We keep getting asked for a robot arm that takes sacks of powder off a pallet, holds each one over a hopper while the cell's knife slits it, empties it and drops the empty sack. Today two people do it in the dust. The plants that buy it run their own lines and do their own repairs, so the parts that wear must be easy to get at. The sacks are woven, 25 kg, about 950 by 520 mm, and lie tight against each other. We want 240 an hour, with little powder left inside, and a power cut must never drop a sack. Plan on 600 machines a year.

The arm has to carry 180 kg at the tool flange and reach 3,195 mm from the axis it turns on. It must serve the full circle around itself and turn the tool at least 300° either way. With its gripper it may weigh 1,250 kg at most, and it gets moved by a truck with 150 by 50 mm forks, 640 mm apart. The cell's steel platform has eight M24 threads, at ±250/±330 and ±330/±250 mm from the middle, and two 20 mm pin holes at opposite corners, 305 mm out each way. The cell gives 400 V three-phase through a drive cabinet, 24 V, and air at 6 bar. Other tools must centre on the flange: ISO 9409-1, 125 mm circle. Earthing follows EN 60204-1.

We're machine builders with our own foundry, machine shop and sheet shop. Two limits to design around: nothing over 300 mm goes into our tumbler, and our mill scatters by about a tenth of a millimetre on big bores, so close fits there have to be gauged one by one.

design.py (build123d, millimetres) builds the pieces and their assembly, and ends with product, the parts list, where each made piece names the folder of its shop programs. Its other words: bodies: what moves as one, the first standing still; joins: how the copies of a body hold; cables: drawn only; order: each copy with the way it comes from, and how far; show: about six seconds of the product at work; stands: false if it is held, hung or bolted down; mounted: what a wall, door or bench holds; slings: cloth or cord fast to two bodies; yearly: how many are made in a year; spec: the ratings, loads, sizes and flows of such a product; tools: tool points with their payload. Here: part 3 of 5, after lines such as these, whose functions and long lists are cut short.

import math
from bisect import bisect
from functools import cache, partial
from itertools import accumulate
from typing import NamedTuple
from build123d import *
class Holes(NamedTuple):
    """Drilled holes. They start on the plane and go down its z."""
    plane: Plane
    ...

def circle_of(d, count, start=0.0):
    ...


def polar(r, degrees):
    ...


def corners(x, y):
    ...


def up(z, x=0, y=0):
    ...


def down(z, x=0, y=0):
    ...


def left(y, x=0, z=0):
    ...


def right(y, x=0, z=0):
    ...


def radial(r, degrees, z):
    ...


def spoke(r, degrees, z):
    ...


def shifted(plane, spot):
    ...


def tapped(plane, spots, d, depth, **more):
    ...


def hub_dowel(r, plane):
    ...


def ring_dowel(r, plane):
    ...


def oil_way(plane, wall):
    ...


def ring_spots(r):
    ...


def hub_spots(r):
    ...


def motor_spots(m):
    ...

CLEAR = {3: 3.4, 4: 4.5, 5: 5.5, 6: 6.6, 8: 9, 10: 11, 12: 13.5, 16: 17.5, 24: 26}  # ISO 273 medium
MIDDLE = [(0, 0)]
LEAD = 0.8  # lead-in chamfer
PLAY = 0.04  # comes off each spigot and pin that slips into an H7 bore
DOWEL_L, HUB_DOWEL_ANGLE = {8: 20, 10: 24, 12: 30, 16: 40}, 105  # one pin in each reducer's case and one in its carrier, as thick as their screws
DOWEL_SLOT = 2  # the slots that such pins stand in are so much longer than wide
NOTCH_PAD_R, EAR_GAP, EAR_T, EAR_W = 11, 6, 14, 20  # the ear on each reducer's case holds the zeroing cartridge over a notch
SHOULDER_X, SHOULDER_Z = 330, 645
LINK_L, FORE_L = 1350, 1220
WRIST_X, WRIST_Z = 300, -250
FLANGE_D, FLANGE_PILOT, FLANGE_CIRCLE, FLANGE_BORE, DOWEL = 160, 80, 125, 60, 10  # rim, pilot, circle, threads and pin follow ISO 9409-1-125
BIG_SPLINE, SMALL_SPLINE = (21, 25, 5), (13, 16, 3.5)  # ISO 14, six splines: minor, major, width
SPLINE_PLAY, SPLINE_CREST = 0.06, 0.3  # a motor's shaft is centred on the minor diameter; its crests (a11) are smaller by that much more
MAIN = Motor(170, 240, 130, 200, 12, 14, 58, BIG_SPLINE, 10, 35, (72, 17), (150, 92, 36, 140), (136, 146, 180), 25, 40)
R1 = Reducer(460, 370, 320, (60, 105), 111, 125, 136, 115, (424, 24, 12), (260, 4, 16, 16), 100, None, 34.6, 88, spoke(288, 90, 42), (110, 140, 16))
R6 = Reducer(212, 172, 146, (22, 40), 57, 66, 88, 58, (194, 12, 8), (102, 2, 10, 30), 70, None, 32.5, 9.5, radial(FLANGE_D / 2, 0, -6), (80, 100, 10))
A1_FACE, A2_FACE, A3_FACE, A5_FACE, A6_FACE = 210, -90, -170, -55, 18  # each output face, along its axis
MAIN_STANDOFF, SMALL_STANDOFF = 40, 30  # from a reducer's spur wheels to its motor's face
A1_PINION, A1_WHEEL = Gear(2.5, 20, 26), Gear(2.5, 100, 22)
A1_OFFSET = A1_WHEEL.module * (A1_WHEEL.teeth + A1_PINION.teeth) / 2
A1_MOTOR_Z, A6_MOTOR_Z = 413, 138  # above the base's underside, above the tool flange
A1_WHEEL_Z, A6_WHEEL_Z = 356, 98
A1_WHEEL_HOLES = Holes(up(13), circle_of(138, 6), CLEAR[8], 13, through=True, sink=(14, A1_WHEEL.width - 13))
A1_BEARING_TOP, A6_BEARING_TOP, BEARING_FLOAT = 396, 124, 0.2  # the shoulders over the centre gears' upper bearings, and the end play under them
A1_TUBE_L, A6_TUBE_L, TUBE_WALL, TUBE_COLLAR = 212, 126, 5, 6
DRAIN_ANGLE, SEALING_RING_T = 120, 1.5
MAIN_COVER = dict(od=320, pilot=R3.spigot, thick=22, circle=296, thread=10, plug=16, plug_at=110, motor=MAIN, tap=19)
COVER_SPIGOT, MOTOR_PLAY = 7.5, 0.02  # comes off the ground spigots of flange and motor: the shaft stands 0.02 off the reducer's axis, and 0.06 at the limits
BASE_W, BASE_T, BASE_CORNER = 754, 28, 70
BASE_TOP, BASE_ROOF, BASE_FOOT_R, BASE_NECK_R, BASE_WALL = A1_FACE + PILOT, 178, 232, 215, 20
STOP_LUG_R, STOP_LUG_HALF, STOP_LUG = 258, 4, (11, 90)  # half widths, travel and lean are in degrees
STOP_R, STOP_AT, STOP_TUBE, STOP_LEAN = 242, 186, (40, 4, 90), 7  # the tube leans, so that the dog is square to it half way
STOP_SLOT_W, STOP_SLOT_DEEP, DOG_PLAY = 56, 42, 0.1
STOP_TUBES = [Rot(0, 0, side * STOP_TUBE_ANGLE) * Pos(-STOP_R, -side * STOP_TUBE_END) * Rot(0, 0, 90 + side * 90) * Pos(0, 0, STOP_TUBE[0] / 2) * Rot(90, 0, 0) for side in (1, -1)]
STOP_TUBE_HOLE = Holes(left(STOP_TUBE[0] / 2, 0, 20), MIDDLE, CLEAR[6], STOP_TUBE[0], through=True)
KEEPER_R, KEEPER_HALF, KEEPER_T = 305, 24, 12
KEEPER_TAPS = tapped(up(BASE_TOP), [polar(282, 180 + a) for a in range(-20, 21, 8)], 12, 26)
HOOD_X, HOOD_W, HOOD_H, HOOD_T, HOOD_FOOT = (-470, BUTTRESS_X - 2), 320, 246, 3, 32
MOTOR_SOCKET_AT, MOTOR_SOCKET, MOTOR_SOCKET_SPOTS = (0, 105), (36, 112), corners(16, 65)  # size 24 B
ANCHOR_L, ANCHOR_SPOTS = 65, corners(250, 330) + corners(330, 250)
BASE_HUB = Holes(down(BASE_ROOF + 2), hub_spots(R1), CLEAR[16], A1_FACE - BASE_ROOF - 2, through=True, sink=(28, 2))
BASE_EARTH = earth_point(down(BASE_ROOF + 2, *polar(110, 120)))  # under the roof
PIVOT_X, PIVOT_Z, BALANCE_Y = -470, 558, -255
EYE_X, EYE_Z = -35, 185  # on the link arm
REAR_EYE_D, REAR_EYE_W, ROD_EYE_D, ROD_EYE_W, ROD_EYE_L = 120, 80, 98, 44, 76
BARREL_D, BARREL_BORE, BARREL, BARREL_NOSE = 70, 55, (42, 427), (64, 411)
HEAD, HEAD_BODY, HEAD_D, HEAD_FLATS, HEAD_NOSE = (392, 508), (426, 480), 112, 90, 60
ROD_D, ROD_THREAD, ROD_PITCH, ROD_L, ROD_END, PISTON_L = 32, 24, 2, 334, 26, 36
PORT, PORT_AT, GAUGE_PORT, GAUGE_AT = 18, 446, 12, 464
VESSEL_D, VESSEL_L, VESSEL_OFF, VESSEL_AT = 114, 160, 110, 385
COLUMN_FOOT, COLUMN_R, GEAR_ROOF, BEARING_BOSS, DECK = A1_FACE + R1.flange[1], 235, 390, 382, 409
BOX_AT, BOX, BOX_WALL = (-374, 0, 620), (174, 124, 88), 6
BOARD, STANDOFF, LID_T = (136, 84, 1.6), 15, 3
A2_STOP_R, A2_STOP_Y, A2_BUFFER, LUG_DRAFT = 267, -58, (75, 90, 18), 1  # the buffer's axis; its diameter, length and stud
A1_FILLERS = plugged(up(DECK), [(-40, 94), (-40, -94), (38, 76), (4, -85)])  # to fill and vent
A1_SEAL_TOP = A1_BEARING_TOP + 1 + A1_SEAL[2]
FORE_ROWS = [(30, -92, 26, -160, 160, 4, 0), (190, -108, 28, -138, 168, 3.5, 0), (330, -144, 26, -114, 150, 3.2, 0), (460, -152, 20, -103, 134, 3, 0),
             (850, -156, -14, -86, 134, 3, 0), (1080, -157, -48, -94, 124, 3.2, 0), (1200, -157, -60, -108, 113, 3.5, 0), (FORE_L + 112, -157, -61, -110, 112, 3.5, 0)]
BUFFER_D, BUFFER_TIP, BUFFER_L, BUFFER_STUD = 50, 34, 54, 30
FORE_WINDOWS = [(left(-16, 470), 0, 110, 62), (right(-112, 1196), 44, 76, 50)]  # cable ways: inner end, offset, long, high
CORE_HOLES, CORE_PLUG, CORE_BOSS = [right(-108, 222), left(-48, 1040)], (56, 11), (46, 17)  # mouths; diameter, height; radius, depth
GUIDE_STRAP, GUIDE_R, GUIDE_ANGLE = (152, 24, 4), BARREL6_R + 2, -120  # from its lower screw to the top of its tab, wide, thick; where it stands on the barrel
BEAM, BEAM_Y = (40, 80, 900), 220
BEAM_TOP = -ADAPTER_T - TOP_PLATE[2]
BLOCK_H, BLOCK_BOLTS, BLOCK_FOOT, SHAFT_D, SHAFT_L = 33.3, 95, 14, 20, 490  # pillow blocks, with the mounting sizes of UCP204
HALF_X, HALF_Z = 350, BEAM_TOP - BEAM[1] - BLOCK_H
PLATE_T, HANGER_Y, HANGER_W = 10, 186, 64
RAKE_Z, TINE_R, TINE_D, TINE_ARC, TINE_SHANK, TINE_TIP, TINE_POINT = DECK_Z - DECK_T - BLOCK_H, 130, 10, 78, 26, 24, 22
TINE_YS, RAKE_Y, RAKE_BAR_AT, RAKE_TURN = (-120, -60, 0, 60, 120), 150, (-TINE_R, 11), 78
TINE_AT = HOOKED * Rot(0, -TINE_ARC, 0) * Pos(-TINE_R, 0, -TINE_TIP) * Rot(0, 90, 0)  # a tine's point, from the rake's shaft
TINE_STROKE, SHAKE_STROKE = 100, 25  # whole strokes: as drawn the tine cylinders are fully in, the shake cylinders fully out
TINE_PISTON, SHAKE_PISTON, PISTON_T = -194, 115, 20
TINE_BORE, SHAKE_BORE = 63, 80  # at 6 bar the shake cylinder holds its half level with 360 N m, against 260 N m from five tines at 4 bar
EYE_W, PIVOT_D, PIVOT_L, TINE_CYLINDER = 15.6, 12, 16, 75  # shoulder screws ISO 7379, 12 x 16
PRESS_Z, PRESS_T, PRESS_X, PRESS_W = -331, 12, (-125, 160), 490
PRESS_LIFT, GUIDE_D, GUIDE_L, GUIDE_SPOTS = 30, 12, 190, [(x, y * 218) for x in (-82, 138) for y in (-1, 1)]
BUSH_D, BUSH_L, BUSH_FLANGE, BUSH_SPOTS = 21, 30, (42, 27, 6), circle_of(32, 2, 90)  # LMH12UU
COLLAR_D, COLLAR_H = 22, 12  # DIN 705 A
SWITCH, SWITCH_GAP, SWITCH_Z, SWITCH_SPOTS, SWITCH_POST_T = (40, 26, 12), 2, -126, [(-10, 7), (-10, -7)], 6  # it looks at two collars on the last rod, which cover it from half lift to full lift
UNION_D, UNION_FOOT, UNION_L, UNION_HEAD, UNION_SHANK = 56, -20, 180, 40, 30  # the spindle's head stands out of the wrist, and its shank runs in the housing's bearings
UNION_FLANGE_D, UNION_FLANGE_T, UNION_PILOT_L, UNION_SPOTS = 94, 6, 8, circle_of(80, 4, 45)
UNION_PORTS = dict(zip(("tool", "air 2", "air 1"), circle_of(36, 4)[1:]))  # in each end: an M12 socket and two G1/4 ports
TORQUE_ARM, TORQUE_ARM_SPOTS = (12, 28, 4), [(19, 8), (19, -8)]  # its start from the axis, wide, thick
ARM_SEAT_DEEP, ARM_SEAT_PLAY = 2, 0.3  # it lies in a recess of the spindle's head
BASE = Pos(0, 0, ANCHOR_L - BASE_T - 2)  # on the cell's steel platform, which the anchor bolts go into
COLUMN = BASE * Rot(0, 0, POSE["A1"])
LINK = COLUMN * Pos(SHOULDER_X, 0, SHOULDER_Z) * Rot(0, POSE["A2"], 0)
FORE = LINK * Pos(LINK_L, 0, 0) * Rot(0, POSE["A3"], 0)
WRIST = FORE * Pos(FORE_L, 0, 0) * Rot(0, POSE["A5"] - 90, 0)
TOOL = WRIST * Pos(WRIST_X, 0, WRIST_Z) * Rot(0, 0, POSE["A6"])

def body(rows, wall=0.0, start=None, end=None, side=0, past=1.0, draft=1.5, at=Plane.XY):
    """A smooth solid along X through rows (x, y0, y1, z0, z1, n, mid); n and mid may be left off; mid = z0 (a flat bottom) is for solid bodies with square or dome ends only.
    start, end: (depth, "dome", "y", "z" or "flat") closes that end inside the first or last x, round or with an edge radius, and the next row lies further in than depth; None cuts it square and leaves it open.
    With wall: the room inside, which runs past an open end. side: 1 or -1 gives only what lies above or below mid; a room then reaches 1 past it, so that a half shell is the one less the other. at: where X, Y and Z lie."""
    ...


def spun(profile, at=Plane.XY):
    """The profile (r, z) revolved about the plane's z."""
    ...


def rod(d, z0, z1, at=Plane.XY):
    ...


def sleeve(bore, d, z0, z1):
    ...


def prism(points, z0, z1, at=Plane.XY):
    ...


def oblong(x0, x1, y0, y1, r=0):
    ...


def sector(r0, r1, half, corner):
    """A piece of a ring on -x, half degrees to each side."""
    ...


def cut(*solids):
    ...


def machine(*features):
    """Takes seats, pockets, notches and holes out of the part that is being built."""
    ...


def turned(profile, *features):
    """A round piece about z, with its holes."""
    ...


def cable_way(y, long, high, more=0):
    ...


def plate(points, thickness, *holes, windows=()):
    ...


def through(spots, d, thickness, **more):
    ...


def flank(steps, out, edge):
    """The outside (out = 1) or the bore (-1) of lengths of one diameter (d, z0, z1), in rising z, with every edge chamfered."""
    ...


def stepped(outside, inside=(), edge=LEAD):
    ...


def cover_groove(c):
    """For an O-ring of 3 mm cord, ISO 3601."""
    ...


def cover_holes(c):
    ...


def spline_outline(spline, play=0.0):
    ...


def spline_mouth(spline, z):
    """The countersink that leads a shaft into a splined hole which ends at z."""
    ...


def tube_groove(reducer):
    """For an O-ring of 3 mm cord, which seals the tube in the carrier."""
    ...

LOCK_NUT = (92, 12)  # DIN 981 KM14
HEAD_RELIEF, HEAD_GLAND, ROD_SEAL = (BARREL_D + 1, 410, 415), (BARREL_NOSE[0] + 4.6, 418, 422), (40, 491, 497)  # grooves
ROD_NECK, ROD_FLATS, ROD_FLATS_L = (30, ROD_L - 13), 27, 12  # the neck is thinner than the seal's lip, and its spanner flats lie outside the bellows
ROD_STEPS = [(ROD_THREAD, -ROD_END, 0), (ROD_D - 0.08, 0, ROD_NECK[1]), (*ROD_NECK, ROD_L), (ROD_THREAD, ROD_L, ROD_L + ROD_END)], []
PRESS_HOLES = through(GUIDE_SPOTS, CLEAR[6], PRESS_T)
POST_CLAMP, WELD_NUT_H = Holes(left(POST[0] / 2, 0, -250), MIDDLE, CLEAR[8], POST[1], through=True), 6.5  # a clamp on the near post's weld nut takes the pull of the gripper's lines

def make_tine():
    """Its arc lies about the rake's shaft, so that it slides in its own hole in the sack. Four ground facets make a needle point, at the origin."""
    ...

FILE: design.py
def make_pressing_plate():
    """Its inner edge is cut back and slotted, so that it rises past the rake; the window is for the lever."""
    (inner, outer), y, edge, arm = PRESS_X, PRESS_W / 2, -104, (RAKE_Y + PLATE_T + 4, RAKE_Y - 4)
    side = [(outer, y, 10), (inner, y, 10), (inner, arm[0], 5), (-54, arm[0], 7), (-54, arm[1], 7), (edge, arm[1], 5)]
    comb = [p for at in TINE_YS[::-1] for p in ((edge, at + 8, 5), (-74, at + 8, 7), (-74, at - 8, 7), (edge, at - 8, 5))]
    return plate(side + comb + [(x, -y, r) for x, y, r in side[::-1]], PRESS_T, PRESS_HOLES, windows=[oblong(-2, 94, -22, 28, 6)])


# ---------------------------------------------------------------- bought reducers; their teeth and pins are left undrawn
ECCENTRIC = 1
LIP = 0.65  # how far a seal's lip stands out before it is fitted


def levels(r):
    """Heights in a reducer: the output-side bearing, the two discs, the input-side bearing."""
    a, b, c = (round(r.back * share) for share in (0.2, 0.35, 0.72))
    return (a, b), [(b + 0.5, (b + c) / 2 - 0.25), ((b + c) / 2 + 0.25, c - 0.5)], (c, c + b - a)


def pillars(r, more):
    circle, count, thread, apart = r.hub
    span = apart * (count - 1)
    with BuildSketch() as sketch:
        for a in (60, 180, 300):
            SlotArc(Edge.make_circle(circle / 2, start_angle=a - span / 2, end_angle=a + span / 2), 1.3 * thread + 2 * more)
    return sketch.sketch


def crank_pin(r):
    return round(r.carrier / 12)


def gauge_hole(r):
    return tapped(r.gauge.offset(EAR_GAP + EAR_T), MIDDLE, 8, EAR_T, through=True)


def drain(r):
    """An upright reducer's oil leaves just above its output seal, the lowest place in it"""
    return oil_way(radial(r.od / 2, DRAIN_ANGLE, 13 + seal_width(r)), (r.od - r.carrier) / 2 - 4)


def seal_width(r):
    return min(levels(r)[0][0] - 8, 10)


def make_reducer_case(r):
    (a, b), _, (c, d) = levels(r)
    rc, rs, ro, (f0, f1) = r.carrier / 2, (r.spigot - PLAY) / 2, r.od / 2, r.flange
    skirt = [(ro - 14, 8), (ro, 14)] if r is R1 else [(rs - 2, 8), (rs, 10), (rs, f0), (ro, f0)]
    root = f0 + 1 - r.gauge.origin.Z if r is R6 else rs - 1 - math.hypot(*tuple(r.gauge.origin)[:2])
    tip = -math.copysign(EAR_W / 2, root)
    with BuildPart() as case:
        add(spun([(rc + 5, 8), *skirt, (ro, f1), (rs, f1), (rs, f1 + 2), (rs - 1.6, f1 + 2), (rs - 1.6, f1 + 4.7), (rs, f1 + 4.7), (rs, r.back - LEAD), (rs - LEAD, r.back),
                  (rc + 5, r.back), (rc + 5, c), (rc, c), (rc, b), (rc + 5, b)]))
        add(prism([(root, -EAR_W / 2), (tip, -EAR_W / 2, 8), (tip, EAR_W / 2, 8), (root, EAR_W / 2)], EAR_GAP, EAR_GAP + EAR_T, r.gauge))
        if r is R1:  # the lug for the end stop, which reaches up to the flange, and the notches that the screws' heads stand in
            extrude(spoke(0, 180, STOP_LUG[0]) * sector(rs, STOP_LUG_R, STOP_LUG_HALF, 3), amount=STOP_LUG[1] - STOP_LUG[0], dir=(0, 0, 1))
            with BuildSketch():
                with PolarLocations(r.ring[0] / 2 + 15, r.ring[1], 180 / r.ring[1]):
                    SlotCenterToCenter(30, 26)
            extrude(amount=f0, mode=Mode.SUBTRACT)
        if r is R6:  # the drain's boss
            add(prism(oblong(rs - 4, ro, -10, 10), 8, f0 + 4, spoke(0, DRAIN_ANGLE, 0)))
        if r.bore:  # a groove leads the oil past the lower main bearing
            cut(prism(oblong(rc - 1, rc + 8, -4, 4), a + 1, b + 3, spoke(0, DRAIN_ANGLE, 0)))
            machine(*drain(r))
        machine(Holes(up(f1), ring_spots(r), CLEAR[r.ring[2]], f1 - f0, through=True), gauge_hole(r))
        cut(dowel_slot(ring_dowel(r, up(f1))))
    return case.part


def dowel_slot(dowel, deep=None):
    """It points at the axis, so that the pin only clocks what the pilot centres"""
    [(x, y)] = dowel.spots
    with BuildPart() as slot:
        with BuildSketch(shifted(dowel.plane, (x, y))):
            SlotCenterToCenter(DOWEL_SLOT, dowel.d + PLAY / 2, math.degrees(math.atan2(y, x)))
        extrude(amount=-(deep or dowel.d + 1))
    return slot.part


def carrier_holes(r):
    thread = r.hub[2]
    return tapped(down(0), hub_spots(r), thread, 2 * thread + 2) if r.bore else through(hub_spots(r), CLEAR[thread], r.back)


def make_reducer_carrier(r):
    (a, b), _, (c, d) = levels(r)
    rc, rb = (r.carrier - PLAY) / 2, 0.45 * r.carrier
    with BuildPart() as carrier:
        add(spun([(0, 0), (rc - LEAD, 0), (rc, LEAD), (rc, a), (rb, a), (rb, b), (0, b)]))
        extrude(up(b) * pillars(r, 0), amount=c - b, dir=(0, 0, 1))
        add(spun([(0, c), (rb, c), (rb, d), (rc, d), (rc, r.back), (0, r.back)]))
        cut(*[rod(crank_pin(r), a, r.back, up(0, *spot)) for spot in circle_of(2 * r.crank, 3)])
        if r.bore:
            _, od, wide = r.bearing
            cut(rod(r.bore, 0, r.back), rod(r.bore + 9, 0, TUBE_COLLAR), rod(od, r.back - wide, r.back), rod(od - 6, r.back - wide - 1, r.back))
        else:  # an O-ring outside the screws that pass through the oil
            cut(rod(14, d, r.back), spun(sleeve(r.carrier - 14.7, r.carrier - 9.3, 0, 1.5)))
        machine(carrier_holes(r))
        cut(dowel_slot(hub_dowel(r, up(r.hub[2] + 1))))
    return carrier.part


def make_reducer_bearing(r):
    (a, b), *_ = levels(r)
    return turned(stepped([(r.carrier + 10, 0.04, b - a)], [(0.9 * r.carrier + 0.06, 0.04, b - a)], 0.5))


def make_reducer_disc(r):
    z0, z1 = levels(r)[1][0]
    with BuildPart() as disc:
        add(rod(r.carrier - 2 * ECCENTRIC - 0.5, 0, z1 - z0))
        extrude(pillars(r, ECCENTRIC + 0.5), amount=z1 - z0, dir=(0, 0, 1), mode=Mode.SUBTRACT)
        machine(through(circle_of(2 * r.crank, 3), crank_pin(r) + 6, z1 - z0), through(MIDDLE, r.bore + 12, z1 - z0))
    return disc.part


def make_reducer_crank(r):
    (a, _), discs, _ = levels(r)
    with BuildPart() as crank:
        add(rod(crank_pin(r), a, r.length))
        for way, (z0, z1) in zip((1, -1), discs):
            add(rod(crank_pin(r) + 6, z0, z1, up(0, way * ECCENTRIC)))
        add(rod(2 * r.crank - r.sun - 0.4, r.back + 2, r.length))  # spur wheel
    return crank.part


def standoff(r):
    return MAIN_STANDOFF if r.spline == BIG_SPLINE else SMALL_STANDOFF


def make_input_gear(r):
    top = r.length + standoff(r) - 5.2
    with BuildPart() as gear:
        add(spun(stepped([(13.94, levels(r)[2][1] + 0.1, r.back + 0.3), (r.sun, r.back + 0.3, top)], edge=0.3)))
        cut(prism(spline_outline(r.spline), r.back + 0.9, top), spline_mouth(r.spline, top))
    return gear.part


def sun_holes(z, wheel_holes):
    thread = round(wheel_holes.d / 1.1)
    return tapped(up(z), wheel_holes.spots, thread, 2 * thread - 1)


def make_sun_sleeve(r, z, top, neck, wheel_holes):
    """The centre gear. A journal at each end stands in a ball bearing, one in the carrier and one in the casting over the wheel."""
    (bore, _, wide), flange, top = r.bearing, 2 * wheel_holes.spots[0][0] + 2 * wheel_holes.d, top - BEARING_FLOAT
    outside = [(bore, r.back - wide, r.back), (neck, r.back, r.back + 1), (r.sun, r.back + 1, r.length + 0.2), (flange, r.length + 0.2, z), (neck - PLAY, z, top - wide), (bore + 0.02, top - wide, top)]
    return turned(stepped(outside, [(r.bore + 4, r.back - wide, top)], 0.5), sun_holes(z, wheel_holes))


def bearing_track(bore, d, wide):
    """A rolling bearing's balls or rollers, drawn as one band with its inner ring"""
    r, high = bore / 2, (d - bore) / 2
    return [(r + 0.3 * high, 0), (r + 0.3 * high, 0.2 * wide), (r + 0.8 * high, 0.2 * wide), (r + 0.8 * high, 0.8 * wide), (r + 0.3 * high, 0.8 * wide), (r + 0.3 * high, wide)]


def make_inner_ring(bore, d, wide):
    return turned(bearing_track(bore, d, wide) + flank([(bore, 0, wide)], -1, LEAD)[::-1])


def make_outer_ring(bore, d, wide):
    (r, _), (_, z0), (track, _), (_, z1), *_ = bearing_track(bore, d, wide)
    lip, play = (r + track) / 2, PLAY / 2
    return turned([(lip, 0), (lip, z0 - play), (track + play, z0 - play), (track + play, z1 + play), (lip, z1 + play), (lip, wide)] + flank([(d, 0, wide)], 1, LEAD)[::-1])


def make_ring(bore, d, z0, z1):
    return turned(sleeve(bore, d, z0, z1))


def make_lip_seal(bore, d, width):
    """Its lip is drawn as moulded, smaller than the shaft."""
    r, ro = bore / 2, d / 2
    lip = [(r + 0.5, width - 1), (r - LIP, width - 2), (r - LIP, width - 3)]
    return turned([(r + 0.5, 0), (ro, 0), (ro, width), (ro - 1.5, width), (ro - 1.5, 1.5), (r + 2, 1.5), (r + 2, width - 1), *lip])


def make_rod_seal():
    """A U-cup that opens toward the oil."""
    (d, z0, z1), r = ROD_SEAL, ROD_D / 2
    return turned([(r + 0.3, z0 + 0.5), (r + 1.2, z0 + 0.5), (r + 2, z0 + 3.5), (d / 2 - 1.2, z0 + 0.5), (d / 2, z0 + 0.5), (d / 2 - 0.2, z1), (r + 0.2, z1), (r + 0.2, z0 + 3.5), (r - LIP, z0 + 1.4)])


def make_o_ring(bore, cord):
    with BuildPart() as ring:
        Torus((bore + cord) / 2, cord / 2)
    return ring.part


# ---------------------------------------------------------------- bought servo motors
RESOLVER_CAP, RESOLVER_PLUG, PLUG_OUT = 32, 23, 36
MOTOR_SEAL_W = 6  # the shaft seal lies in the mounting face, with its lip toward the gear oil


def plug_at(m, side):
    """The power plug (side 1) or the resolver plug (-1) on a motor's flank."""
    return Plane((m.side / 2, side * m.side / 7, m.length - RESOLVER_CAP - 22), (0, 0, 1), (1, 0, 0))


def bearing_zs(m):
    return 4, m.length - RESOLVER_CAP - m.bearing[1] - 2


def make_motor_housing(m):
    s, back, (od, wide) = m.side / 2, m.length - RESOLVER_CAP, m.bearing
    with BuildPart() as housing:
        add(prism(oblong(-s, s, -s, s, m.thread), 0, back))
        for x, y in corners(s, s):  # grooves along the corners, for the screws and their key
            g = s - motor_spots(m)[0][0] + m.thread
            cut(prism(oblong(x - g, x + g, y - g, y + g, m.thread), m.flange, back))
        for z in m.stator[2:]:  # seams of the end shields
            cut(prism(corners(2 * s, 2 * s), z - 1, z + 1) - prism(corners(s - 1, s - 1), z - 1, z + 1))
        add(spun(stepped([(m.pilot - MOTOR_PLAY, -4, 1)])))
        add(spun([(0, back), (0.6 * s, back), (0.6 * s, m.length, 6), (0, m.length)]))
        cut(rod(m.stator[0], wide + 6, m.stator[3] + 4), rod(m.brake[0], m.stator[3], m.brake[2]), rod(m.journal + 12, -4, back), rod(s - 4, back, m.length - 4))
        cut(*[rod(od, z, z + wide) for z in bearing_zs(m)], spun(sleeve(m.pilot - 2.4, m.pilot + 1, -3, -1)))
        machine(through(motor_spots(m), CLEAR[m.thread], m.flange))
    return housing.part


def make_motor_stator(m):
    od, bore, z0, z1 = m.stator
    return turned([(bore / 2, z0), (bore / 2 + 4, z0), (bore / 2 + 4, z0 - 8, 4), (od / 2 - 4, z0 - 8, 4), (od / 2 - 4, z0), (od / 2, z0), (od / 2, z1 - 6),
                   (od / 2 - 4, z1 - 6), (od / 2 - 4, z1 + 2, 4), (bore / 2 + 4, z1 + 2, 4), (bore / 2 + 4, z1 - 6), (bore / 2, z1 - 6)])


def shaft_hole(m):
    return tapped(down(-m.shaft), MIDDLE, m.end_thread, 2 * m.end_thread + 2)


def make_motor_rotor(m):
    """Shaft with magnets and brake disc."""
    (front, rear), j, (minor, major, width) = bearing_zs(m), m.journal - 0.06, m.spline
    with BuildPart() as rotor:
        add(prism(spline_outline((minor, major - SPLINE_CREST, width), SPLINE_PLAY), -m.shaft, -5))
        add(spun(stepped([(m.spline[1] + 1, -m.shaft, 0)], edge=(m.spline[1] - m.spline[0]) / 2 + 1)), mode=Mode.INTERSECT)  # lead-in
        for step in ((j, -5, m.length - 8), (j + 7, front + m.bearing[1] + 0.05, rear - 0.05), (m.stator[1] - 2, m.stator[2], m.stator[3] - 6), (m.brake[0] - 16, m.brake[1] + 5.2, m.brake[1] + 10.8)):
            add(rod(*step))
        machine(shaft_hole(m))
    return rotor.part


def make_motor_brake(m):
    (d, z0, z1), r = m.brake, m.journal / 2 + 6
    return turned([(r, z0), (d / 2, z0), (d / 2, z1), (r, z1), (r, z0 + 11), (d / 2 - 6, z0 + 11), (d / 2 - 6, z0 + 5), (r, z0 + 5)])


def make_motor_plug(d):
    return turned(stepped([(d + 1, 0, 10), (d + 4, 10, 26), (d - 2, 26, PLUG_OUT)]))


# ---------------------------------------------------------------- other bought parts
def hexagon(across, z0, z1, at=Plane.XY):
    return prism(circle_of(across / math.cos(math.pi / 6), 6), z0, z1, at)


def fused(solids, hollows=()):
    with BuildPart() as part:
        for solid in solids:
            add(solid)
        cut(*hollows)
    return part.part


def make_cap_screw(d, length):
    head, key = {3: (5.5, 2.5), 4: (7, 3), 5: (8.5, 4), 6: (10, 5), 8: (13, 6), 10: (16, 8), 12: (18, 10), 16: (24, 14)}[d]
    return fused([rod(d, -length, 0), rod(head, 0, d)], [hexagon(key, 0.45 * d, d)])


def make_anchor_bolt():
    return fused([rod(24, -ANCHOR_L, 0), hexagon(36, 0, 15)])


def make_shoulder_screw():
    return fused([rod(10, -PIVOT_L - 16, -PIVOT_L), rod(PIVOT_D - 0.05, -PIVOT_L, 0), rod(18, 0, 9)], [hexagon(6, 4, 9)])


def make_nut(d, across, high):
    return fused([hexagon(across, 0, high)], [rod(d, 0, high)])


def make_weld_nut():
    return fused([hexagon(14, 0, WELD_NUT_H)], [rod(8, 0, WELD_NUT_H)])


def make_slot_nut(d):
    half = [(3.9, 1.2), (3.9, 0), (6.75, 0), (6.75, -4), (4.35, -6.4)]
    return fused([prism(half + [(-y, z) for y, z in half[::-1]], -8, 13, Plane.YZ)], [rod(d, -7, 2)])


def make_oil_plug(d):
    return fused([rod(d, -12, 0), rod(d + 5, 0, 3)], [hexagon(d / 2, -4, 3)])


def make_gauge_cartridge():
    """Its spring holds the feeler 1 mm clear; the gauge that is screwed on in place of the cap pushes it into the notch."""
    reach = EAR_T + EAR_GAP - 1
    return fused([spun([(0, -reach), (1.5, 1.5 - reach), (1.5, 0), (0, 0)]), rod(8, -EAR_T, 0), hexagon(14, 0, 5), spun(stepped([(15, 5, 16)]))])


def make_dowel(d, length):
    return turned(stepped([(d, 0, length)], edge=d / 10))


def make_buffer():
    """It tapers, so that it is struck close to its seat."""
    return fused([rod(24, -BUFFER_STUD, 0), spun([(0, 0), (BUFFER_D / 2, 0), (BUFFER_TIP / 2, BUFFER_L, 6), (0, BUFFER_L)])])


def make_shoulder_buffer():
    d, long, stud = A2_BUFFER
    return fused([rod(12, -stud, 0), spun([(0, 0), (d / 2, 0), (d / 2, long, 4), (0, long)])])


def make_core_plug():
    r, high = (CORE_PLUG[0] + 0.1) / 2, CORE_PLUG[1]
    return turned([(0, -high), (r, -high, 3), (r, 0), (r - 1.5, 0), (r - 1.5, 1.5 - high, 1.5), (0, 1.5 - high)])


def make_cable_clamp(thread, bore, high, wide):
    """A screw through the ears draws its two halves shut on the insert."""
    ears = up(high, bore / 2 + 8)
    return fused([rod(thread, -12, 0), rod(2 * thread, 0, high - bore / 2), rod(bore + 6, -wide / 2, wide / 2, left(0, 0, high)), prism(oblong(-7, 5, -6, 6), -4, 4, ears), rod(8.5, 4, 9, ears)],
                 [rod(bore, -wide, wide, left(0, 0, high)), hexagon(4, 6, 9, ears)])


def make_clamp_insert(piece, bundle):
    _, bore, high, wide = CLAMPS[piece]
    return fused([spun(sleeve(bundle - INSERT_SQUEEZE, bore, -wide / 2 - 2, wide / 2 + 2), left(0, 0, high))])


def make_clamp_post():
    return fused([rod(10, -12, 0), hexagon(19, 0, CLAMP_POST)], [rod(10, CLAMP_POST - 16, CLAMP_POST)])


LUG_L, WASHER_T = 22, 0.8
LUG_STACK = 1 + 2 * WASHER_T


def make_cable_lug():
    return fused([rod(14, 0, 1), prism(oblong(-3, 3, 0, LUG_L), 0, 1), rod(5.6, 12, LUG_L, left(0, 0, 3))], [rod(8.4, 0, 1)])


def make_taper_plug():
    return fused([rod(10, -8, 0)], [hexagon(5, -4, 0)])


NIPPLE_D = 8  # thread, major diameter
NIPPLE_DEEP = 5.5  # length of the thread
NIPPLE_AF = 9  # hexagon, across flats
NIPPLE_BODY = 3  # height of the hexagon
NIPPLE_ANGLE = 0  # the head's lean from the thread's axis
NIPPLE_Z = 3  # height at which the head's axis leaves the thread's
NIPPLE_OUT = 0  # along the head's axis to its foot
NIPPLE_HEAD = 6.5  # diameter of the head's bead, which the coupler grips

def make_grease_nipple():
    lean = math.radians(NIPPLE_ANGLE)
    along = (math.sin(lean), 0, math.cos(lean))
    with BuildPart() as nipple:
        Cylinder(NIPPLE_D / 2, NIPPLE_DEEP, align=(Align.CENTER, Align.CENTER, Align.MAX))
        chamfer(nipple.edges().group_by(Axis.Z)[0], 0.6)
        with BuildSketch():
            RegularPolygon(NIPPLE_AF / 2, 6, major_radius=False, rotation=30)  # a flat faces +x
        extrude(amount=NIPPLE_BODY)
        with BuildSketch(Plane(origin=(0, 0, NIPPLE_Z), x_dir=(along[2], 0, -along[0]), z_dir=(0, -1, 0))):  # half the head
            f = NIPPLE_OUT
            Polygon((0, 0), (3, 0), (3, f), (2.45, f + 1.4), (2.45, f + 2.8), (NIPPLE_HEAD / 2, f + 3.8), (NIPPLE_HEAD / 2, f + 4.9), (1.6, f + 7.5), (0, f + 7.5), align=None)
        revolve(axis=Axis((0, 0, NIPPLE_Z), along))
        with Locations(Plane(origin=(0, 0, NIPPLE_Z), x_dir=(along[2], 0, -along[0]), z_dir=along).offset(NIPPLE_OUT + 7.5)):
            Cylinder(1, 1, mode=Mode.SUBTRACT)
            with Locations((0, 0, -0.9)):
                Sphere(0.9)  # the ball that closes it
        with Locations((0, 0, -NIPPLE_DEEP)):
            Cylinder(1.25, NIPPLE_DEEP + NIPPLE_Z, align=(Align.CENTER, Align.CENTER, Align.MIN), mode=Mode.SUBTRACT)
    return nipple.part


M12_FACE, M12_TAIL, M12_PLUG_L = 4, 15, 38


def make_m12_socket():
    """IEC 61076-2-101; its insert is left undrawn"""
    return fused([rod(16, -M12_TAIL, 0), hexagon(18, 0, M12_FACE)], [rod(12, M12_FACE - 9, M12_FACE)])


def make_m12_plug():
    return turned(stepped([(12, -8, 0), (15, 0, 12), (13, 12, 28), (10.5, 28, M12_PLUG_L)], edge=0.5))


def make_round_socket():
    return fused([rod(20, -14, 0), hexagon(27, 0, 5), rod(23, 5, 24)], [rod(18, 10, 24)])


def make_air_union():
    return fused([rod(20, -20, 0), hexagon(24, 0, 6), rod(18, 6, 20)], [rod(10, -20, 20)])


def make_motor_socket():
    x, y = (size / 2 - 0.5 for size in MOTOR_SOCKET)
    return fused([prism(oblong(-x, x, -y, y, 3), -22, 28), prism(oblong(-22, 22, -70, 70, 4), 0, 4)],
                 [prism(oblong(3 - x, x - 3, 3 - y, y - 3, 2), 14, 28), *[rod(CLEAR[4], 0, 4, up(0, *spot)) for spot in MOTOR_SOCKET_SPOTS]])


def make_standoff():
    return fused([rod(3, -5, 0), hexagon(5.5, 0, STANDOFF)], [rod(3, STANDOFF - 8, STANDOFF)])


def make_accumulator():
    r, long = VESSEL_D / 2, VESSEL_L
    return turned([(PORT / 2, 0), (18, 0), (18, 10), (r, 24, 50), (r, long - 22, 50), (16, long - 8), (16, long), (0, long), (0, long - 14), (14, long - 14), (r - 5, long - 26, 45),
                   (r - 5, 28, 45), (16, 16), (PORT / 2, 16)])


def make_accumulator_elbow():
    high, long = VESSEL_OFF - HEAD_FLATS / 2, PORT_AT - VESSEL_AT
    arm = radial(0, 180, high)
    return fused([rod(PORT, -12, high), hexagon(24, 0, 12), prism(oblong(-12, 12, -12, 12, 3), high - 12, high + 12), rod(PORT, 0, long + 12, arm), hexagon(24, long - 12, long, arm), hexagon(24, 16, 30, arm)],
                 [rod(9, -12, high + 5), rod(8, 0, long + 12, arm)])


def make_gauge():
    ticks = [Rot(0, 0, a) * prism(oblong(21, 27, -0.5, 0.5), 71.5, 73) for a in range(-135, 136, 27)]
    dial = fused([rod(GAUGE_PORT, -10, 50), hexagon(17, 0, 14), spun(stepped([(63, 50, 76)]))], [rod(57, 72, 76), *ticks])
    return fused([dial, prism([(-6, -1.5), (24, 0), (-6, 1.5)], 72, 73)])


def make_filling_valve():
    return fused([rod(GAUGE_PORT, -10, 0), hexagon(17, 0, 8), spun(stepped([(16, 8, 26)]))])


BELLOWS_D, BELLOWS_FOLDS, BELLOWS_PITCH, CLOTH, CUFF_T, CUFF_L, BAND_W = 104, 9, 3, 0.8, 1.5, 10, 7
BELLOWS_VENT_D, BELLOWS_VENTS = 6, [polar(25, a) for a in (-45, 45)]  # screened holes in its front wall, under the rod


def cuffs():
    """Diameter and start of the bellows' ends, on the head's nose and on the rod."""
    return (HEAD_NOSE, HEAD_BODY[1]), (ROD_STEPS[0][1][0], BALANCE_L - ROD_EYE_L - CUFF_L - ROD_FLATS_L - 4)


def make_bellows():
    """Drawn closed up. Its folds are 370 long when pulled flat, for a stroke of 180."""
    (big, start), (small, end) = ((d / 2, z) for d, z in cuffs())
    crests, half = [start + CUFF_L + (k + 0.5) * BELLOWS_PITCH for k in range(BELLOWS_FOLDS)], BELLOWS_PITCH / 2
    outside = [p for z in crests for p in ((big + CUFF_T, z - half), (BELLOWS_D / 2, z - CLOTH), (BELLOWS_D / 2, z + CLOTH))]
    inside = [p for z in crests for p in ((big + 0.5, z - half + CLOTH), (BELLOWS_D / 2 - 1, z), (big + 0.5, z + half - CLOTH))]
    vents = Holes(up(end + 1), BELLOWS_VENTS, BELLOWS_VENT_D, end + 1 - crests[-1], through=True)
    return turned([(big, start), (big + CUFF_T, start), *outside, (small + CUFF_T, end + 1), (small + CUFF_T, end + CUFF_L), (small, end + CUFF_L), (small, end), *inside[-2::-1], (big, start + CUFF_L)], vents)


def make_band_clamp(d):
    r = d / 2 + CUFF_T
    return fused([rod(2 * r + 1.2, 0, BAND_W), prism(oblong(r - 1, r + 4, -4, 4, 1), 0, BAND_W)], [rod(2 * r, 0, BAND_W)])


def make_slotted_nut():
    d, high = LOCK_NUT
    return fused([spun(stepped([(d, 0, high)], edge=1.5))], [rod(BARREL_D, 0, high), *[prism(oblong(d / 2 - 3.5, d, -4, 4), 0, high, spoke(0, a, 0)) for a in range(0, 360, 90)]])


def make_breather():
    return fused([rod(10, -6, 0), hexagon(13, 0, 4), spun([(0, 4), (5.5, 4), (4, 12, 1), (0, 12)])], [rod(6, -6, 8)])


def make_grommet():
    """It lines the cable way at the forearm's tip."""
    plane, *size = FORE_WINDOWS[1]
    skin = plane.origin.Y - FORE_ROWS[-1][1]
    return fused([prism(cable_way(*size), skin - 16, skin, plane), prism(cable_way(*size, 3), skin, skin + 2, plane)], [prism(cable_way(*size, -3), 0, 2 * skin, plane)])


UCP_H = BLOCK_H  # shaft height
UCP_L = 127  # length of the foot
UCP_A = 38  # width of the foot
UCP_E = BLOCK_BOLTS  # bolt spacing
UCP_HOLE = 13  # bolt slot width
UCP_SLOT = 18  # bolt slot length
UCP_G = BLOCK_FOOT  # foot thickness at the bolts
UCP_TOP = 65  # height in all
UCP_BODY = 21  # width of the housing round the bearing
UCP_BORE = SHAFT_D  # shaft diameter
UCP_SEAT = 47  # ball seat of the insert
UCP_B = 31  # inner ring's length
UCP_SHORT = 12.7  # inner ring from the middle to its short end
UCP_BO = 17  # insert's outer ring width
UCP_RIM = 28.2  # inner ring's outside
UCP_GRUB = 6  # two grub screws, 120 degrees apart
UCP_KEY = 3  # hexagon key for them
UCP_END = 4.8  # grub screws from the long end


def make_ucp_housing():
    hub = UCP_TOP - UCP_H
    with BuildPart() as housing:
        with BuildSketch():
            RectangleRounded(UCP_L, UCP_A, 0.3 * UCP_A)
        extrude(amount=UCP_G)
        fillet(housing.edges().group_by(Axis.Z)[-1], 2)
        with BuildSketch(Plane.XZ):
            with Locations((0, UCP_H)):
                Circle(hub)
            Polygon((-1.12 * hub, 0.5 * UCP_G), (1.12 * hub, 0.5 * UCP_G), (hub, UCP_H), (-hub, UCP_H), align=None)
        extrude(amount=UCP_BODY / 2, both=True)
        split(bisect_by=Plane.XY)  # nothing hangs below the foot
        with Locations(Pos(0, 0, UCP_H) * Rot(0, 40, 0)):  # the grease nipple
            Cylinder(3.5, hub + 3, align=(Align.CENTER, Align.CENTER, Align.MIN))
            Cylinder(2.2, hub + 7, align=(Align.CENTER, Align.CENTER, Align.MIN))
        with Locations((0, 0, UCP_H)):
            Sphere(UCP_SEAT / 2 + 0.2, mode=Mode.SUBTRACT)  # the insert swivels in this seat
        with Locations((0, UCP_BODY / 2, UCP_H)):
            Box(UCP_BO + 0.6, UCP_BODY, UCP_SEAT + 0.4, mode=Mode.SUBTRACT)  # the insert goes in here, turned on edge
        Box(1.7 * hub, UCP_A - 14, 0.6 * UCP_G, mode=Mode.SUBTRACT)  # hollow below
        with BuildSketch():
            with Locations((-UCP_E / 2, 0), (UCP_E / 2, 0)):
                SlotOverall(UCP_SLOT, UCP_HOLE)
        extrude(amount=UCP_G, mode=Mode.SUBTRACT)
    return housing.part


def make_ucp_outer_ring():
    with BuildPart() as ring:
        Sphere(UCP_SEAT / 2)
        Cylinder(UCP_SEAT, UCP_BO, mode=Mode.INTERSECT)
        Cylinder(UCP_RIM / 2 + 0.05, UCP_BO, mode=Mode.SUBTRACT)
        with Locations((0, 0, -UCP_BO / 2), (0, 0, UCP_BO / 2)):
            Cylinder(0.2 * UCP_RIM + 0.3 * UCP_SEAT, 2.4, mode=Mode.SUBTRACT)  # the seals lie a little deep
    return Location((0, 0, UCP_H), (90, 0, 0)) * ring.part


GRUBS = [Pos(0, UCP_SHORT - UCP_B + UCP_END, UCP_H) * Rot(0, turn, 0) for turn in (-60, 60)]


def make_ucp_inner_ring():
    axis = left(0, 0, UCP_H)
    return fused([rod(UCP_RIM, UCP_SHORT - UCP_B, UCP_SHORT, axis)], [rod(UCP_BORE, -UCP_B, UCP_B, axis), *[rod(UCP_GRUB, 0, UCP_RIM, Plane(at)) for at in GRUBS]])


def make_set_screw():
    return fused([rod(UCP_GRUB, -UCP_GRUB, 0)], [hexagon(UCP_KEY, -2.5, 0)])


def air_ports(r, zs):
    return tapped(radial(r + 2, 180, 0), [(z, 0) for z in zs], 13.16, 9, pitch=1.337)  # G1/4


def air_cylinder(solids, hollows, ports):
    planes = [shifted(ports.plane, spot) for spot in ports.spots]
    return fused(solids + [rod(19, -5, 0, at) for at in planes], hollows + [rod(ports.d, -ports.depth, 0, at) for at in planes])


TINE_PORTS, SHAKE_PORTS, THROTTLE_L = air_ports(TINE_CYLINDER / 2, (-216, 0)), air_ports(SHAKE_BORE / 2 + 2, (58, 170)), 22


def make_tine_cylinder():
    s, cap = TINE_CYLINDER / 2, TINE_PISTON - 4
    return air_cylinder([prism(oblong(-s, s, -s, s, 8), cap - 37, cap), prism(oblong(2 - s, s - 2, 2 - s, s - 2, 14), cap, -20), prism(oblong(-s, s, -s, s, 8), -20, 20), rod(45, 20, 44)],
                        [rod(TINE_BORE, TINE_PISTON, TINE_PISTON + PISTON_T + TINE_STROKE + 0.3), rod(20.06, TINE_PISTON, 44), *[rod(10, s - 19, s, side(0)) for side in (left, right)]], TINE_PORTS)


def make_shake_cylinder():
    cap, tube = SHAKE_BORE + 7, SHAKE_BORE + 4
    return air_cylinder([rod(30, -EYE_W / 2, EYE_W / 2, left(0)), prism(corners(14, EYE_W / 2), 0, 44), spun(stepped([(cap, 44, 72), (tube, 72, 156), (cap, 156, 184), (45, 184, 208)]))],
                        [rod(PIVOT_D, -10, 10, left(0)), rod(SHAKE_BORE, SHAKE_PISTON - SHAKE_STROKE - 0.3, SHAKE_PISTON + PISTON_T), rod(20.06, SHAKE_PISTON, 208)], SHAKE_PORTS)


PISTON_SWITCHES = [radial(TINE_CYLINDER / 2 - 2, 0, TINE_PISTON + PISTON_T / 2 + stroke).location for stroke in (0, TINE_STROKE)]  # hooked, open


def make_piston_switch():
    return fused([prism(oblong(-12, 12, -3, 3, 1), 0, 6)])


def make_plate_switch():
    x, y, t = SWITCH
    return plate(oblong(-x / 2, x / 2, -y / 2, y / 2, 2), t, through(SWITCH_SPOTS, CLEAR[4], t))


def make_ball_bush():
    d, flats, t = BUSH_FLANGE
    flange = rod(d, 0, t) & prism(corners(flats / 2, d), 0, t)
    return fused([flange, rod(BUSH_D, t - BUSH_L, t)], [rod(GUIDE_D + PLAY, -BUSH_L, t), *[rod(CLEAR[4], 0, t, up(0, *spot)) for spot in BUSH_SPOTS]])


COLLAR_TAP = tapped(radial(COLLAR_D / 2, 0, COLLAR_H / 2), MIDDLE, UCP_GRUB, (COLLAR_D - GUIDE_D) / 2, through=True)


def make_collar():
    return turned(stepped([(COLLAR_D, 0, COLLAR_H)], [(GUIDE_D + PLAY / 2, 0, COLLAR_H)], 0.5), COLLAR_TAP)


def make_flow_control():
    """It throttles the air that leaves the cylinder; the needle is set at the side and locked."""
    needle = left(0, 0, 9)
    return fused([rod(TINE_PORTS.d, -8, 0), hexagon(17, 0, 15), rod(13, 0, THROTTLE_L), hexagon(9, 0, 14, needle), rod(4, 0, 18, needle), rod(9, 18, 22, needle)], [rod(6, -8, THROTTLE_L)])


def make_piston_rod(bore, d, piston_at, reach):
    return fused([rod(bore - 0.1, piston_at, piston_at + PISTON_T), rod(d, piston_at, reach - 40), hexagon(d + 3, reach - 46, reach - 38), rod(14, reach - 40, reach - 10), rod(32, -EYE_W / 2, EYE_W / 2, left(0, 0, reach))],
                 [rod(PIVOT_D, -10, 10, left(0, 0, reach))])


VALVE_SPOTS, VALVE_PORTS, VALVE_T = [(-11, 0), (11, 0)], (-22, 0, 22), 22  # ports 2, 1 and 4; at rest 2 has air
SECOND_COIL = Pos(0, 0, VALVE_T + 0.5) * Rot(0, 180, 0)
VALVE_INLET = tapped(right(-22), [(0, VALVE_T / 2)], 13.16, 11, pitch=1.337)  # G1/4
FITTING_L = 24
INLET_L, DISTRIBUTOR_L = {"tine": 70, "shake": FITTING_L}, 130
DISTRIBUTOR_SOCKET = tapped(radial(DISTRIBUTOR_L / 2, 0, VALVE_T / 2), MIDDLE, 12, 9, pitch=1)


def make_valve_body():
    return fused([prism(oblong(-34, 34, -22, 13, 2), 0, VALVE_T), *[rod(16, 20, 38, right(0, x, VALVE_T / 2)) for x in VALVE_PORTS[::2]]],
                 [*[rod(4.3, 0, VALVE_T, up(0, *spot)) for spot in VALVE_SPOTS], rod(VALVE_INLET.d, -VALVE_INLET.depth, 0, shifted(VALVE_INLET.plane, *VALVE_INLET.spots))])


def make_air_inlet(long):
    return fused([rod(VALVE_INLET.d, -8, 0), hexagon(19, 0, long - 16), rod(18, 0, long)], [rod(7, -8, long), rod(10, long - 14, long)])


def make_distributor():
    return fused([prism(oblong(-DISTRIBUTOR_L / 2, DISTRIBUTOR_L / 2, -14, 14, 3), 0, VALVE_T)], [*[rod(4.3, 0, VALVE_T, up(0, *spot)) for spot in VALVE_SPOTS], rod(12, -DISTRIBUTOR_SOCKET.depth, 0, DISTRIBUTOR_SOCKET.plane)])


def union_ports(face):
    return {line: (DISTRIBUTOR_SOCKET if line == "tool" else VALVE_INLET)._replace(plane=face, spots=[spot]) for line, spot in UNION_PORTS.items()}


HOUSING_PORTS, SPINDLE_PORTS = union_ports(down(UNION_FOOT)), union_ports(up(UNION_L))
HOUSING_HOLES = Holes(down(-UNION_FLANGE_T), UNION_SPOTS, CLEAR[5], UNION_FLANGE_T, through=True)
SPINDLE_TAPS = tapped(up(UNION_L - ARM_SEAT_DEEP), TORQUE_ARM_SPOTS, 4, 10)
SPINDLE_FOOT, SPINDLE_NECK, SPINDLE_PLAY = 20, UNION_L - UNION_HEAD, 0.05
SPINDLE_BEARINGS = [(42, z, z + 7) for z in (24, 124)]  # two 61806, which locate it both ways: outside, from, to


def make_union_housing():
    top = SPINDLE_NECK - 0.5
    steps = [(UNION_D, UNION_FOOT, -UNION_FLANGE_T), (UNION_FLANGE_D, -UNION_FLANGE_T, 0), (FLANGE_BORE - PLAY, 0, UNION_PILOT_L), (UNION_D, UNION_PILOT_L, top)]
    rooms = [rod(d + 2 * SPINDLE_PLAY, z0 - SPINDLE_PLAY, z1 + SPINDLE_PLAY) for d, z0, z1 in ((UNION_SHANK, SPINDLE_FOOT, top), *SPINDLE_BEARINGS)]
    return fused([turned(stepped(steps), HOUSING_HOLES, *HOUSING_PORTS.values())], rooms)


def make_union_spindle():
    start, half = TORQUE_ARM[0] - ARM_SEAT_PLAY, TORQUE_ARM[1] / 2 + ARM_SEAT_PLAY
    spindle = turned(stepped([(UNION_SHANK, SPINDLE_FOOT, SPINDLE_NECK), (UNION_D, SPINDLE_NECK, UNION_L)]), SPINDLE_TAPS, *SPINDLE_PORTS.values())
    return fused([spindle, *[rod(*collar) for collar in SPINDLE_BEARINGS]], [prism(oblong(start, UNION_D, -half, half, 3), 0, ARM_SEAT_DEEP + 1, SPINDLE_TAPS.plane)])


def make_valve_coil():
    return fused([prism(oblong(-48, -34, -21, 12, 1), 0.5, VALVE_T), prism(oblong(-78, -48, -44, 12, 3), 0.5, VALVE_T)])


def make_beam_cap():
    return fused([prism(oblong(-BEAM[0] / 2, BEAM[0] / 2, -BEAM[1] / 2, BEAM[1] / 2, 3), 0, 4), *[rod(6.7, -8, 0, up(0, 0, y)) for y in (-BEAM[0] / 2, BEAM[0] / 2)]])


def make_sack():
    """A 25 kg sack that sags between the rakes."""
    top = HALF_Z + PRESS_Z - PRESS_T
    rows = [(-470, -262, 262, -632, -612), (-400, -252, 252, -672, -520), (-300, -246, 246, -708, -462), (0, -244, 244, -756, -490), (300, -246, 246, -690, -452), (400, -252, 252, -628, -480), (470, -262, 262, -572, -552)]
    with BuildPart() as sack:
        add(body([(*row, 2.8) for row in rows]))
        split(bisect_by=up(top), keep=Keep.BOTTOM)
        points = [Rot(0, 0, a) * Pos(HALF_X, y, HALF_Z + RAKE_Z) * TINE_AT for a in (0, 180) for y in TINE_YS]
        cut([at * make_tine() for at in points])
    return sack.part


# ---------------------------------------------------------------- where each copy goes, in the order of assembly
PLACES, BODIES, JOINS = {}, {"base": []}, []
HELD = {}  # the clamps and lugs, by name: body and place. Cables enter them along -y
ALONG_Y, OVER = Rot(-90, 0, 0), Rot(180, 0, 0)


def point(frame, *p):
    return [round(v, 4) for v in (frame * Pos(*p or (0, 0, 0))).position]


def way(frame, *v):
    return [round(b - a, 7) for a, b in zip(frame.position, (frame * Pos(*v or (0, 0, 1))).position)]


def copies(piece, body, *places):
    """Notes where copies of a piece stand and what they move with, and gives their names."""
    names = [f"{piece}-{len(PLACES.get(piece, [])) + k + 1}" for k in range(len(places))]
    PLACES.setdefault(piece, []).extend(places)
    BODIES.setdefault(body, []).extend(names)
    return names


def put(names, frame=None, travel=60, v=(0, 0, 1)):
    return {"put": names, "from": way(frame, *v), "travel": travel} if frame else {"put": names}


def fit(piece, body, *places, travel=60):
    """A step in which the copies come down their own z."""
    return put(copies(piece, body, *places), places[0], travel)


def on_holes(frame, holes, grip=0):
    return [frame * holes.plane.location * Pos(x, y, grip) for x, y in holes.spots]


def on_spots(frame, spots, z=0):
    return [frame * Pos(x, y, z) for x, y in spots]


def screws(d, length, body, places, travel=None):
    return fit(f"Screw M{d}x{length}", body, *places, travel=travel or length + 5)


def plugs(body, frame, holes):
    return fit("Taper plug", body, *on_holes(frame, holes), travel=30)


def join(names, other, how):
    JOINS.extend([name, other, how] for name in names)
    return names


def pressed_in(piece, body, at, other):
    return put(join(copies(piece, body, at), other, "press"), at)


def snapped_in(piece, body, at, other):
    return put(join(copies(piece, body, at), other, "snap"), at)


def dowel(body, frame, hole, casting):
    return pressed_in(f"Dowel pin {hole.d}x{DOWEL_L[hole.d]}", body, *on_holes(frame, hole, -hole.depth), f"{casting}-1")


def bearing(piece, at, inner, outer):
    """Both rings of a bearing, each with the body that holds it."""
    return copies(f"{piece} inner ring", inner, at) + copies(f"{piece} outer ring", outer, at)


def group(name, steps, frame, travel, v=(0, 0, 1)):
    return [{"group": name, "steps": steps}, put(["@" + name], frame, travel, v)]


def with_o_ring(piece, body, at, groove):
    """The steps that put its O-ring on a piece."""
    return [put(copies(piece, body, at)), put(copies(f"{piece} O-ring", body, at * Pos(0, 0, sum(groove[1:]) / 2)), at * OVER, 40)]


def tube_in(axis, r, body, at, long):
    tube, ring = with_o_ring(f"{axis} cable tube", body, at, tube_groove(r))
    return group(f"{axis} tube", [tube, put(ring["put"], at, long)], OVER, long + 20)


def reducer_parts(axis, r, at, case, out, carrier):
    (a, b), discs, (c, d) = levels(r)
    return [*copies(f"{axis} reducer case", case, at), *copies(f"{axis} reducer carrier", carrier, out),
            *copies(f"{axis} main bearing", case, at * Pos(0, 0, a), at * Pos(0, 0, d) * OVER), *copies(f"{axis} reducer seal", case, at * Pos(0, 0, 8)),
            *copies(f"{axis} cycloid disc", carrier, out * Pos(ECCENTRIC, 0, discs[0][0]), out * Pos(-ECCENTRIC, 0, discs[1][0])),
            *copies(f"{axis} crank", carrier, *on_spots(out, circle_of(2 * r.crank, 3))), *copies(f"{axis} sun gear", f"{axis} sun" if r.bore else f"{axis} rotor", at),
            *copies(f"{axis} reducer O-ring", case, at * Pos(0, 0, r.flange[1] + 3.35)),
            *(bearing(f"{axis} sun", at * Pos(0, 0, r.back - r.bearing[2]), f"{axis} sun", carrier) if r.bore else copies(f"{axis} carrier O-ring", carrier, out * Pos(0, 0, 0.5)))]


def gearing_steps(axis, r, at, case, out, carrier, wheel_z, holes, screw, top):
    """A hollow reducer with its drain plug, and with the wheel and the upper bearing on its centre gear."""
    sun, wheel_at, unit = f"{axis} sun", at * Pos(0, 0, wheel_z), reducer_parts(axis, r, at, case, out, carrier)
    rings = bearing(f"{axis} wheel", at * Pos(0, 0, top - BEARING_FLOAT - r.bearing[2]), sun, case)
    join(rings[:1], f"{axis} sun gear-1", "press")
    return group(f"{axis} gearing", [put(unit), plugs(case, at, drain(r)[1]), fit(f"{axis} wheel", sun, wheel_at), screws(*screw, sun, on_holes(wheel_at, holes)), put(rings, at)], OVER, 150)


def motor_steps(axis, m, at, body, gear=None):
    """Puts a motor on; with a gear, its pinion is first screwed to the shaft."""
    size, rotor = "Main" if m is MAIN else "Wrist", f"{axis} rotor"
    shaft = at * Rot(0, 0, 180 / gear.teeth - 90 if gear else 0)
    parts = [*copies(f"{size} motor housing", body, at), *copies(f"{size} motor stator", body, at), *copies(f"{size} motor rotor", rotor, shaft),
             *copies(f"{size} motor bearing", body, *[at * Pos(0, 0, z) for z in bearing_zs(m)]), *copies(f"{size} motor seal", body, at * Pos(0, 0, MOTOR_SEAL_W / 2) * OVER),
             *copies(f"{size} motor O-ring", body, at * Pos(0, 0, -2)), *copies(f"{size} motor brake", body, at), *copies(f"{size} motor resolver", body, at),
             *copies(f"{size} motor plug", body, at * plug_at(m, 1).location), *copies(f"{size} resolver plug", body, at * plug_at(m, -1).location)]
    steps = [put(parts, at, 300)]
    if gear:
        end, washer = shaft * Pos(0, 0, -m.shaft), LARGE_WASHER[m.end_thread]
        steps = group(f"{axis} motor", [put(parts), put(copies(f"{axis} pinion", rotor, end), end * OVER), fit(f"Large washer M{m.end_thread}", rotor, end * OVER),
                                        screws(m.end_thread, 2 * m.end_thread, rotor, [end * OVER * Pos(0, 0, washer[3])])], at, 400)
    return [*steps, screws(m.thread, 30 if m is MAIN else 20, body, on_spots(at, motor_spots(m), m.flange))]


def drive_steps(axis, r, at, body, cover, turn):
    """Closes a joint with its motor flange, oil plugs and motor."""
    seat = at * Pos(0, 0, r.length + standoff(r) - cover["thick"])
    bolts, _, fillers = cover_holes(cover)
    sealed = with_o_ring("Motor flange" if cover is MAIN_COVER else "Wrist motor flange", body, seat, cover_groove(cover))
    return [*group(f"{axis} flange", sealed, seat, 150), screws(cover["thread"], 40 if cover is MAIN_COVER else 30, body, on_holes(seat, bolts)),
            fit(f"Sealing ring {cover['plug']}", body, *on_holes(seat, fillers)), fit(f"Oil plug M{cover['plug']}", body, *on_holes(seat, fillers, SEALING_RING_T)),
            *motor_steps(axis, cover["motor"], seat * Pos(0, 0, cover["thick"]) * Rot(0, 0, turn), body)]


def lug_steps(body, seats):
    """One lug to a seat: a toothed washer under it bites into the bare metal, and a lock washer lies over it."""
    stack = lambda z: [at * Pos(0, 0, z) for at in seats.values()]
    HELD.update({name: (body, at * Pos(0, LUG_L, 3)) for name, at in zip(seats, stack(WASHER_T))})
    return [fit("Toothed washer M8", body, *stack(0)), fit("Cable lug", body, *stack(WASHER_T)), fit("Lock washer M8", body, *stack(LUG_STACK - WASHER_T))]


def earth_steps(name, body, frame, hole):
    return [*lug_steps(body, {name: frame * hole.plane.location}), screws(8, 16, body, on_holes(frame, hole, LUG_STACK))]


def clamp(name, insert, body, at, turn=0):
    """A step that screws on a clamp with that insert."""
    piece, at = INSERTS[insert][0], at * Rot(0, 0, turn)
    HELD[name] = body, at * Pos(0, 0, CLAMPS[piece][2])
    return put(copies(piece, body, at) + copies(insert, body, at), at, 20)


# The reducers' screws are of class 12.9, on degreased faces: M8 37 N m, M10 73 N m, M12 129 N m, M16 319 N m.
# At a friction of 0.15 the carriers hold 24,800 (A1), 26,200 (A2), 17,200 (A3), 3,700 (A5) and 1,800 N m (A6) before their dowel pins bear.
def ring_screws(r, at, length, body):
    return screws(r.ring[2], length, body, on_spots(at * OVER, ring_spots(r), -r.flange[0]))


def hub_screws(r, at, length, body):
    return screws(r.hub[2], length, body, on_spots(at, hub_spots(r), r.back))


def aimed(frame, start, end):
    """A frame at start (x, z) whose z points at end."""
    x, z = end[0] - start[0], end[1] - start[1]
    return frame * Pos(start[0], 0, start[1]) * Rot(0, math.degrees(math.atan2(x, z)), 0), math.hypot(x, z)


LARGE_WASHER = {10: (10.5, 30, 0, 2.5), 6: (6.4, 18, 0, 1.6)}  # ISO 7093
CLAMPS = {"Harness clamp": (10, 56, 58, 36), "Strap clamp": (8, 42, 26, 24), "Hose clamp": (8, 26, 24, 14)}  # stud, bore, height of the middle, width
INSERTS = {"Riser insert": ("Harness clamp", 52), "Trunk insert": ("Harness clamp", 40), "Sleeve insert": ("Harness clamp", 44),
           "Strap insert": ("Strap clamp", 40), "Branch insert": ("Strap clamp", 34), "Hose insert": ("Hose clamp", 23)}  # the clamp, and the taped bundle that it grips
INSERT_SQUEEZE, CLAMP_POST = 2, 80
J1 = COLUMN * Pos(0, 0, A1_FACE)
J1_BASE = BASE * Pos(0, 0, A1_FACE)
J2, J2_LINK = COLUMN * Pos(SHOULDER_X, A2_FACE, SHOULDER_Z) * ALONG_Y, LINK * Pos(0, A2_FACE, 0) * ALONG_Y
J3, J3_LINK = FORE * Pos(0, A3_FACE, 0) * ALONG_Y, LINK * Pos(LINK_L, A3_FACE, 0) * ALONG_Y
J5, J5_FORE = WRIST * Pos(0, A5_FACE, 0) * ALONG_Y, FORE * Pos(FORE_L, A5_FACE, 0) * ALONG_Y
BARREL_AT = WRIST * Pos(WRIST_X, 0, WRIST_Z)
J6, J6_TOOL = BARREL_AT * Pos(0, 0, A6_FACE), TOOL * Pos(0, 0, A6_FACE)
HOUSING_AT, SPINDLE_AT = TOOL * Pos(0, 0, BEAM_TOP), BARREL_AT * Pos(0, 0, BEAM_TOP) * Rot(0, 0, GUIDE_ANGLE)
UNION_ENDS = {"wrist": (SPINDLE_AT, SPINDLE_PORTS), "tool": (HOUSING_AT, HOUSING_PORTS)}
EYE = LINK * Pos(EYE_X, BALANCE_Y, EYE_Z)
CYLINDER, BALANCE_L = aimed(COLUMN * Pos(0, BALANCE_Y, 0), (PIVOT_X, PIVOT_Z), tuple((COLUMN.inverse() * EYE).position)[::2])
PANEL = BASE * Plane((HOOD_X[0], 0, BASE_T), (0, 1, 0), (1, 0, 0)).location
STOP = BASE * Pos(0, 0, BASE_TOP - STOP_SLOT_DEEP)
BOX_FRAME = COLUMN * Pos(*BOX_AT)
BOARD_AT = BOX_FRAME * Pos(0, 0, BOX_WALL + STANDOFF)
WORLD = Location()


def column_steps():
    return [put(copies("Rotating column", "column", COLUMN)), dowel("column", COLUMN, ring_dowel(R1, down(COLUMN_FOOT)), "Rotating column"),
            put(join(copies("A1 tube seal", "column", COLUMN * Pos(0, 0, A1_SEAL_TOP) * OVER), "Rotating column-1", "press"), OVER, 120),
            *gearing_steps("A1", R1, J1, "column", J1_BASE, "base", A1_WHEEL_Z - A1_FACE, A1_WHEEL_HOLES, (8, 25), A1_BEARING_TOP - A1_FACE),
            ring_screws(R1, J1, 65, "column"), *tube_in("A1", R1, "base", J1_BASE, A1_TUBE_L),
            *group("base frame", [put(copies("Base frame", "base", BASE)), dowel("base", BASE, hub_dowel(R1, up(A1_FACE)), "Base frame"), *stop_steps(), *earth_steps("base earth", "base", BASE, BASE_EARTH)], OVER, 60),
            screws(16, 60, "base", on_holes(BASE, BASE_HUB)), plugs("column", COLUMN, A1_FILLERS), snapped_in("A1 bell mouth", "base", J1_BASE * Pos(0, 0, A1_TUBE_L), "A1 cable tube-1"),
            *motor_steps("A1", MAIN, COLUMN * Pos(-A1_OFFSET, 0, A1_MOTOR_Z) * Rot(0, 0, 90), "column", A1_PINION)]

def stop_steps():
    tubes = [STOP * at for at in STOP_TUBES]
    return [fit("Stop dog", "stop dog", STOP), put(copies("Stop tube", "base", *tubes), STOP),
            screws(6, 16, "base", [spot for at in tubes for spot in on_holes(at, STOP_TUBE_HOLE, STOP_TUBE[1] - STOP_TUBE[0])], 60),
            fit("Stop keeper", "base", BASE * Pos(0, 0, BASE_TOP)), screws(12, 35, "base", on_holes(BASE, KEEPER_TAPS, KEEPER_T))]
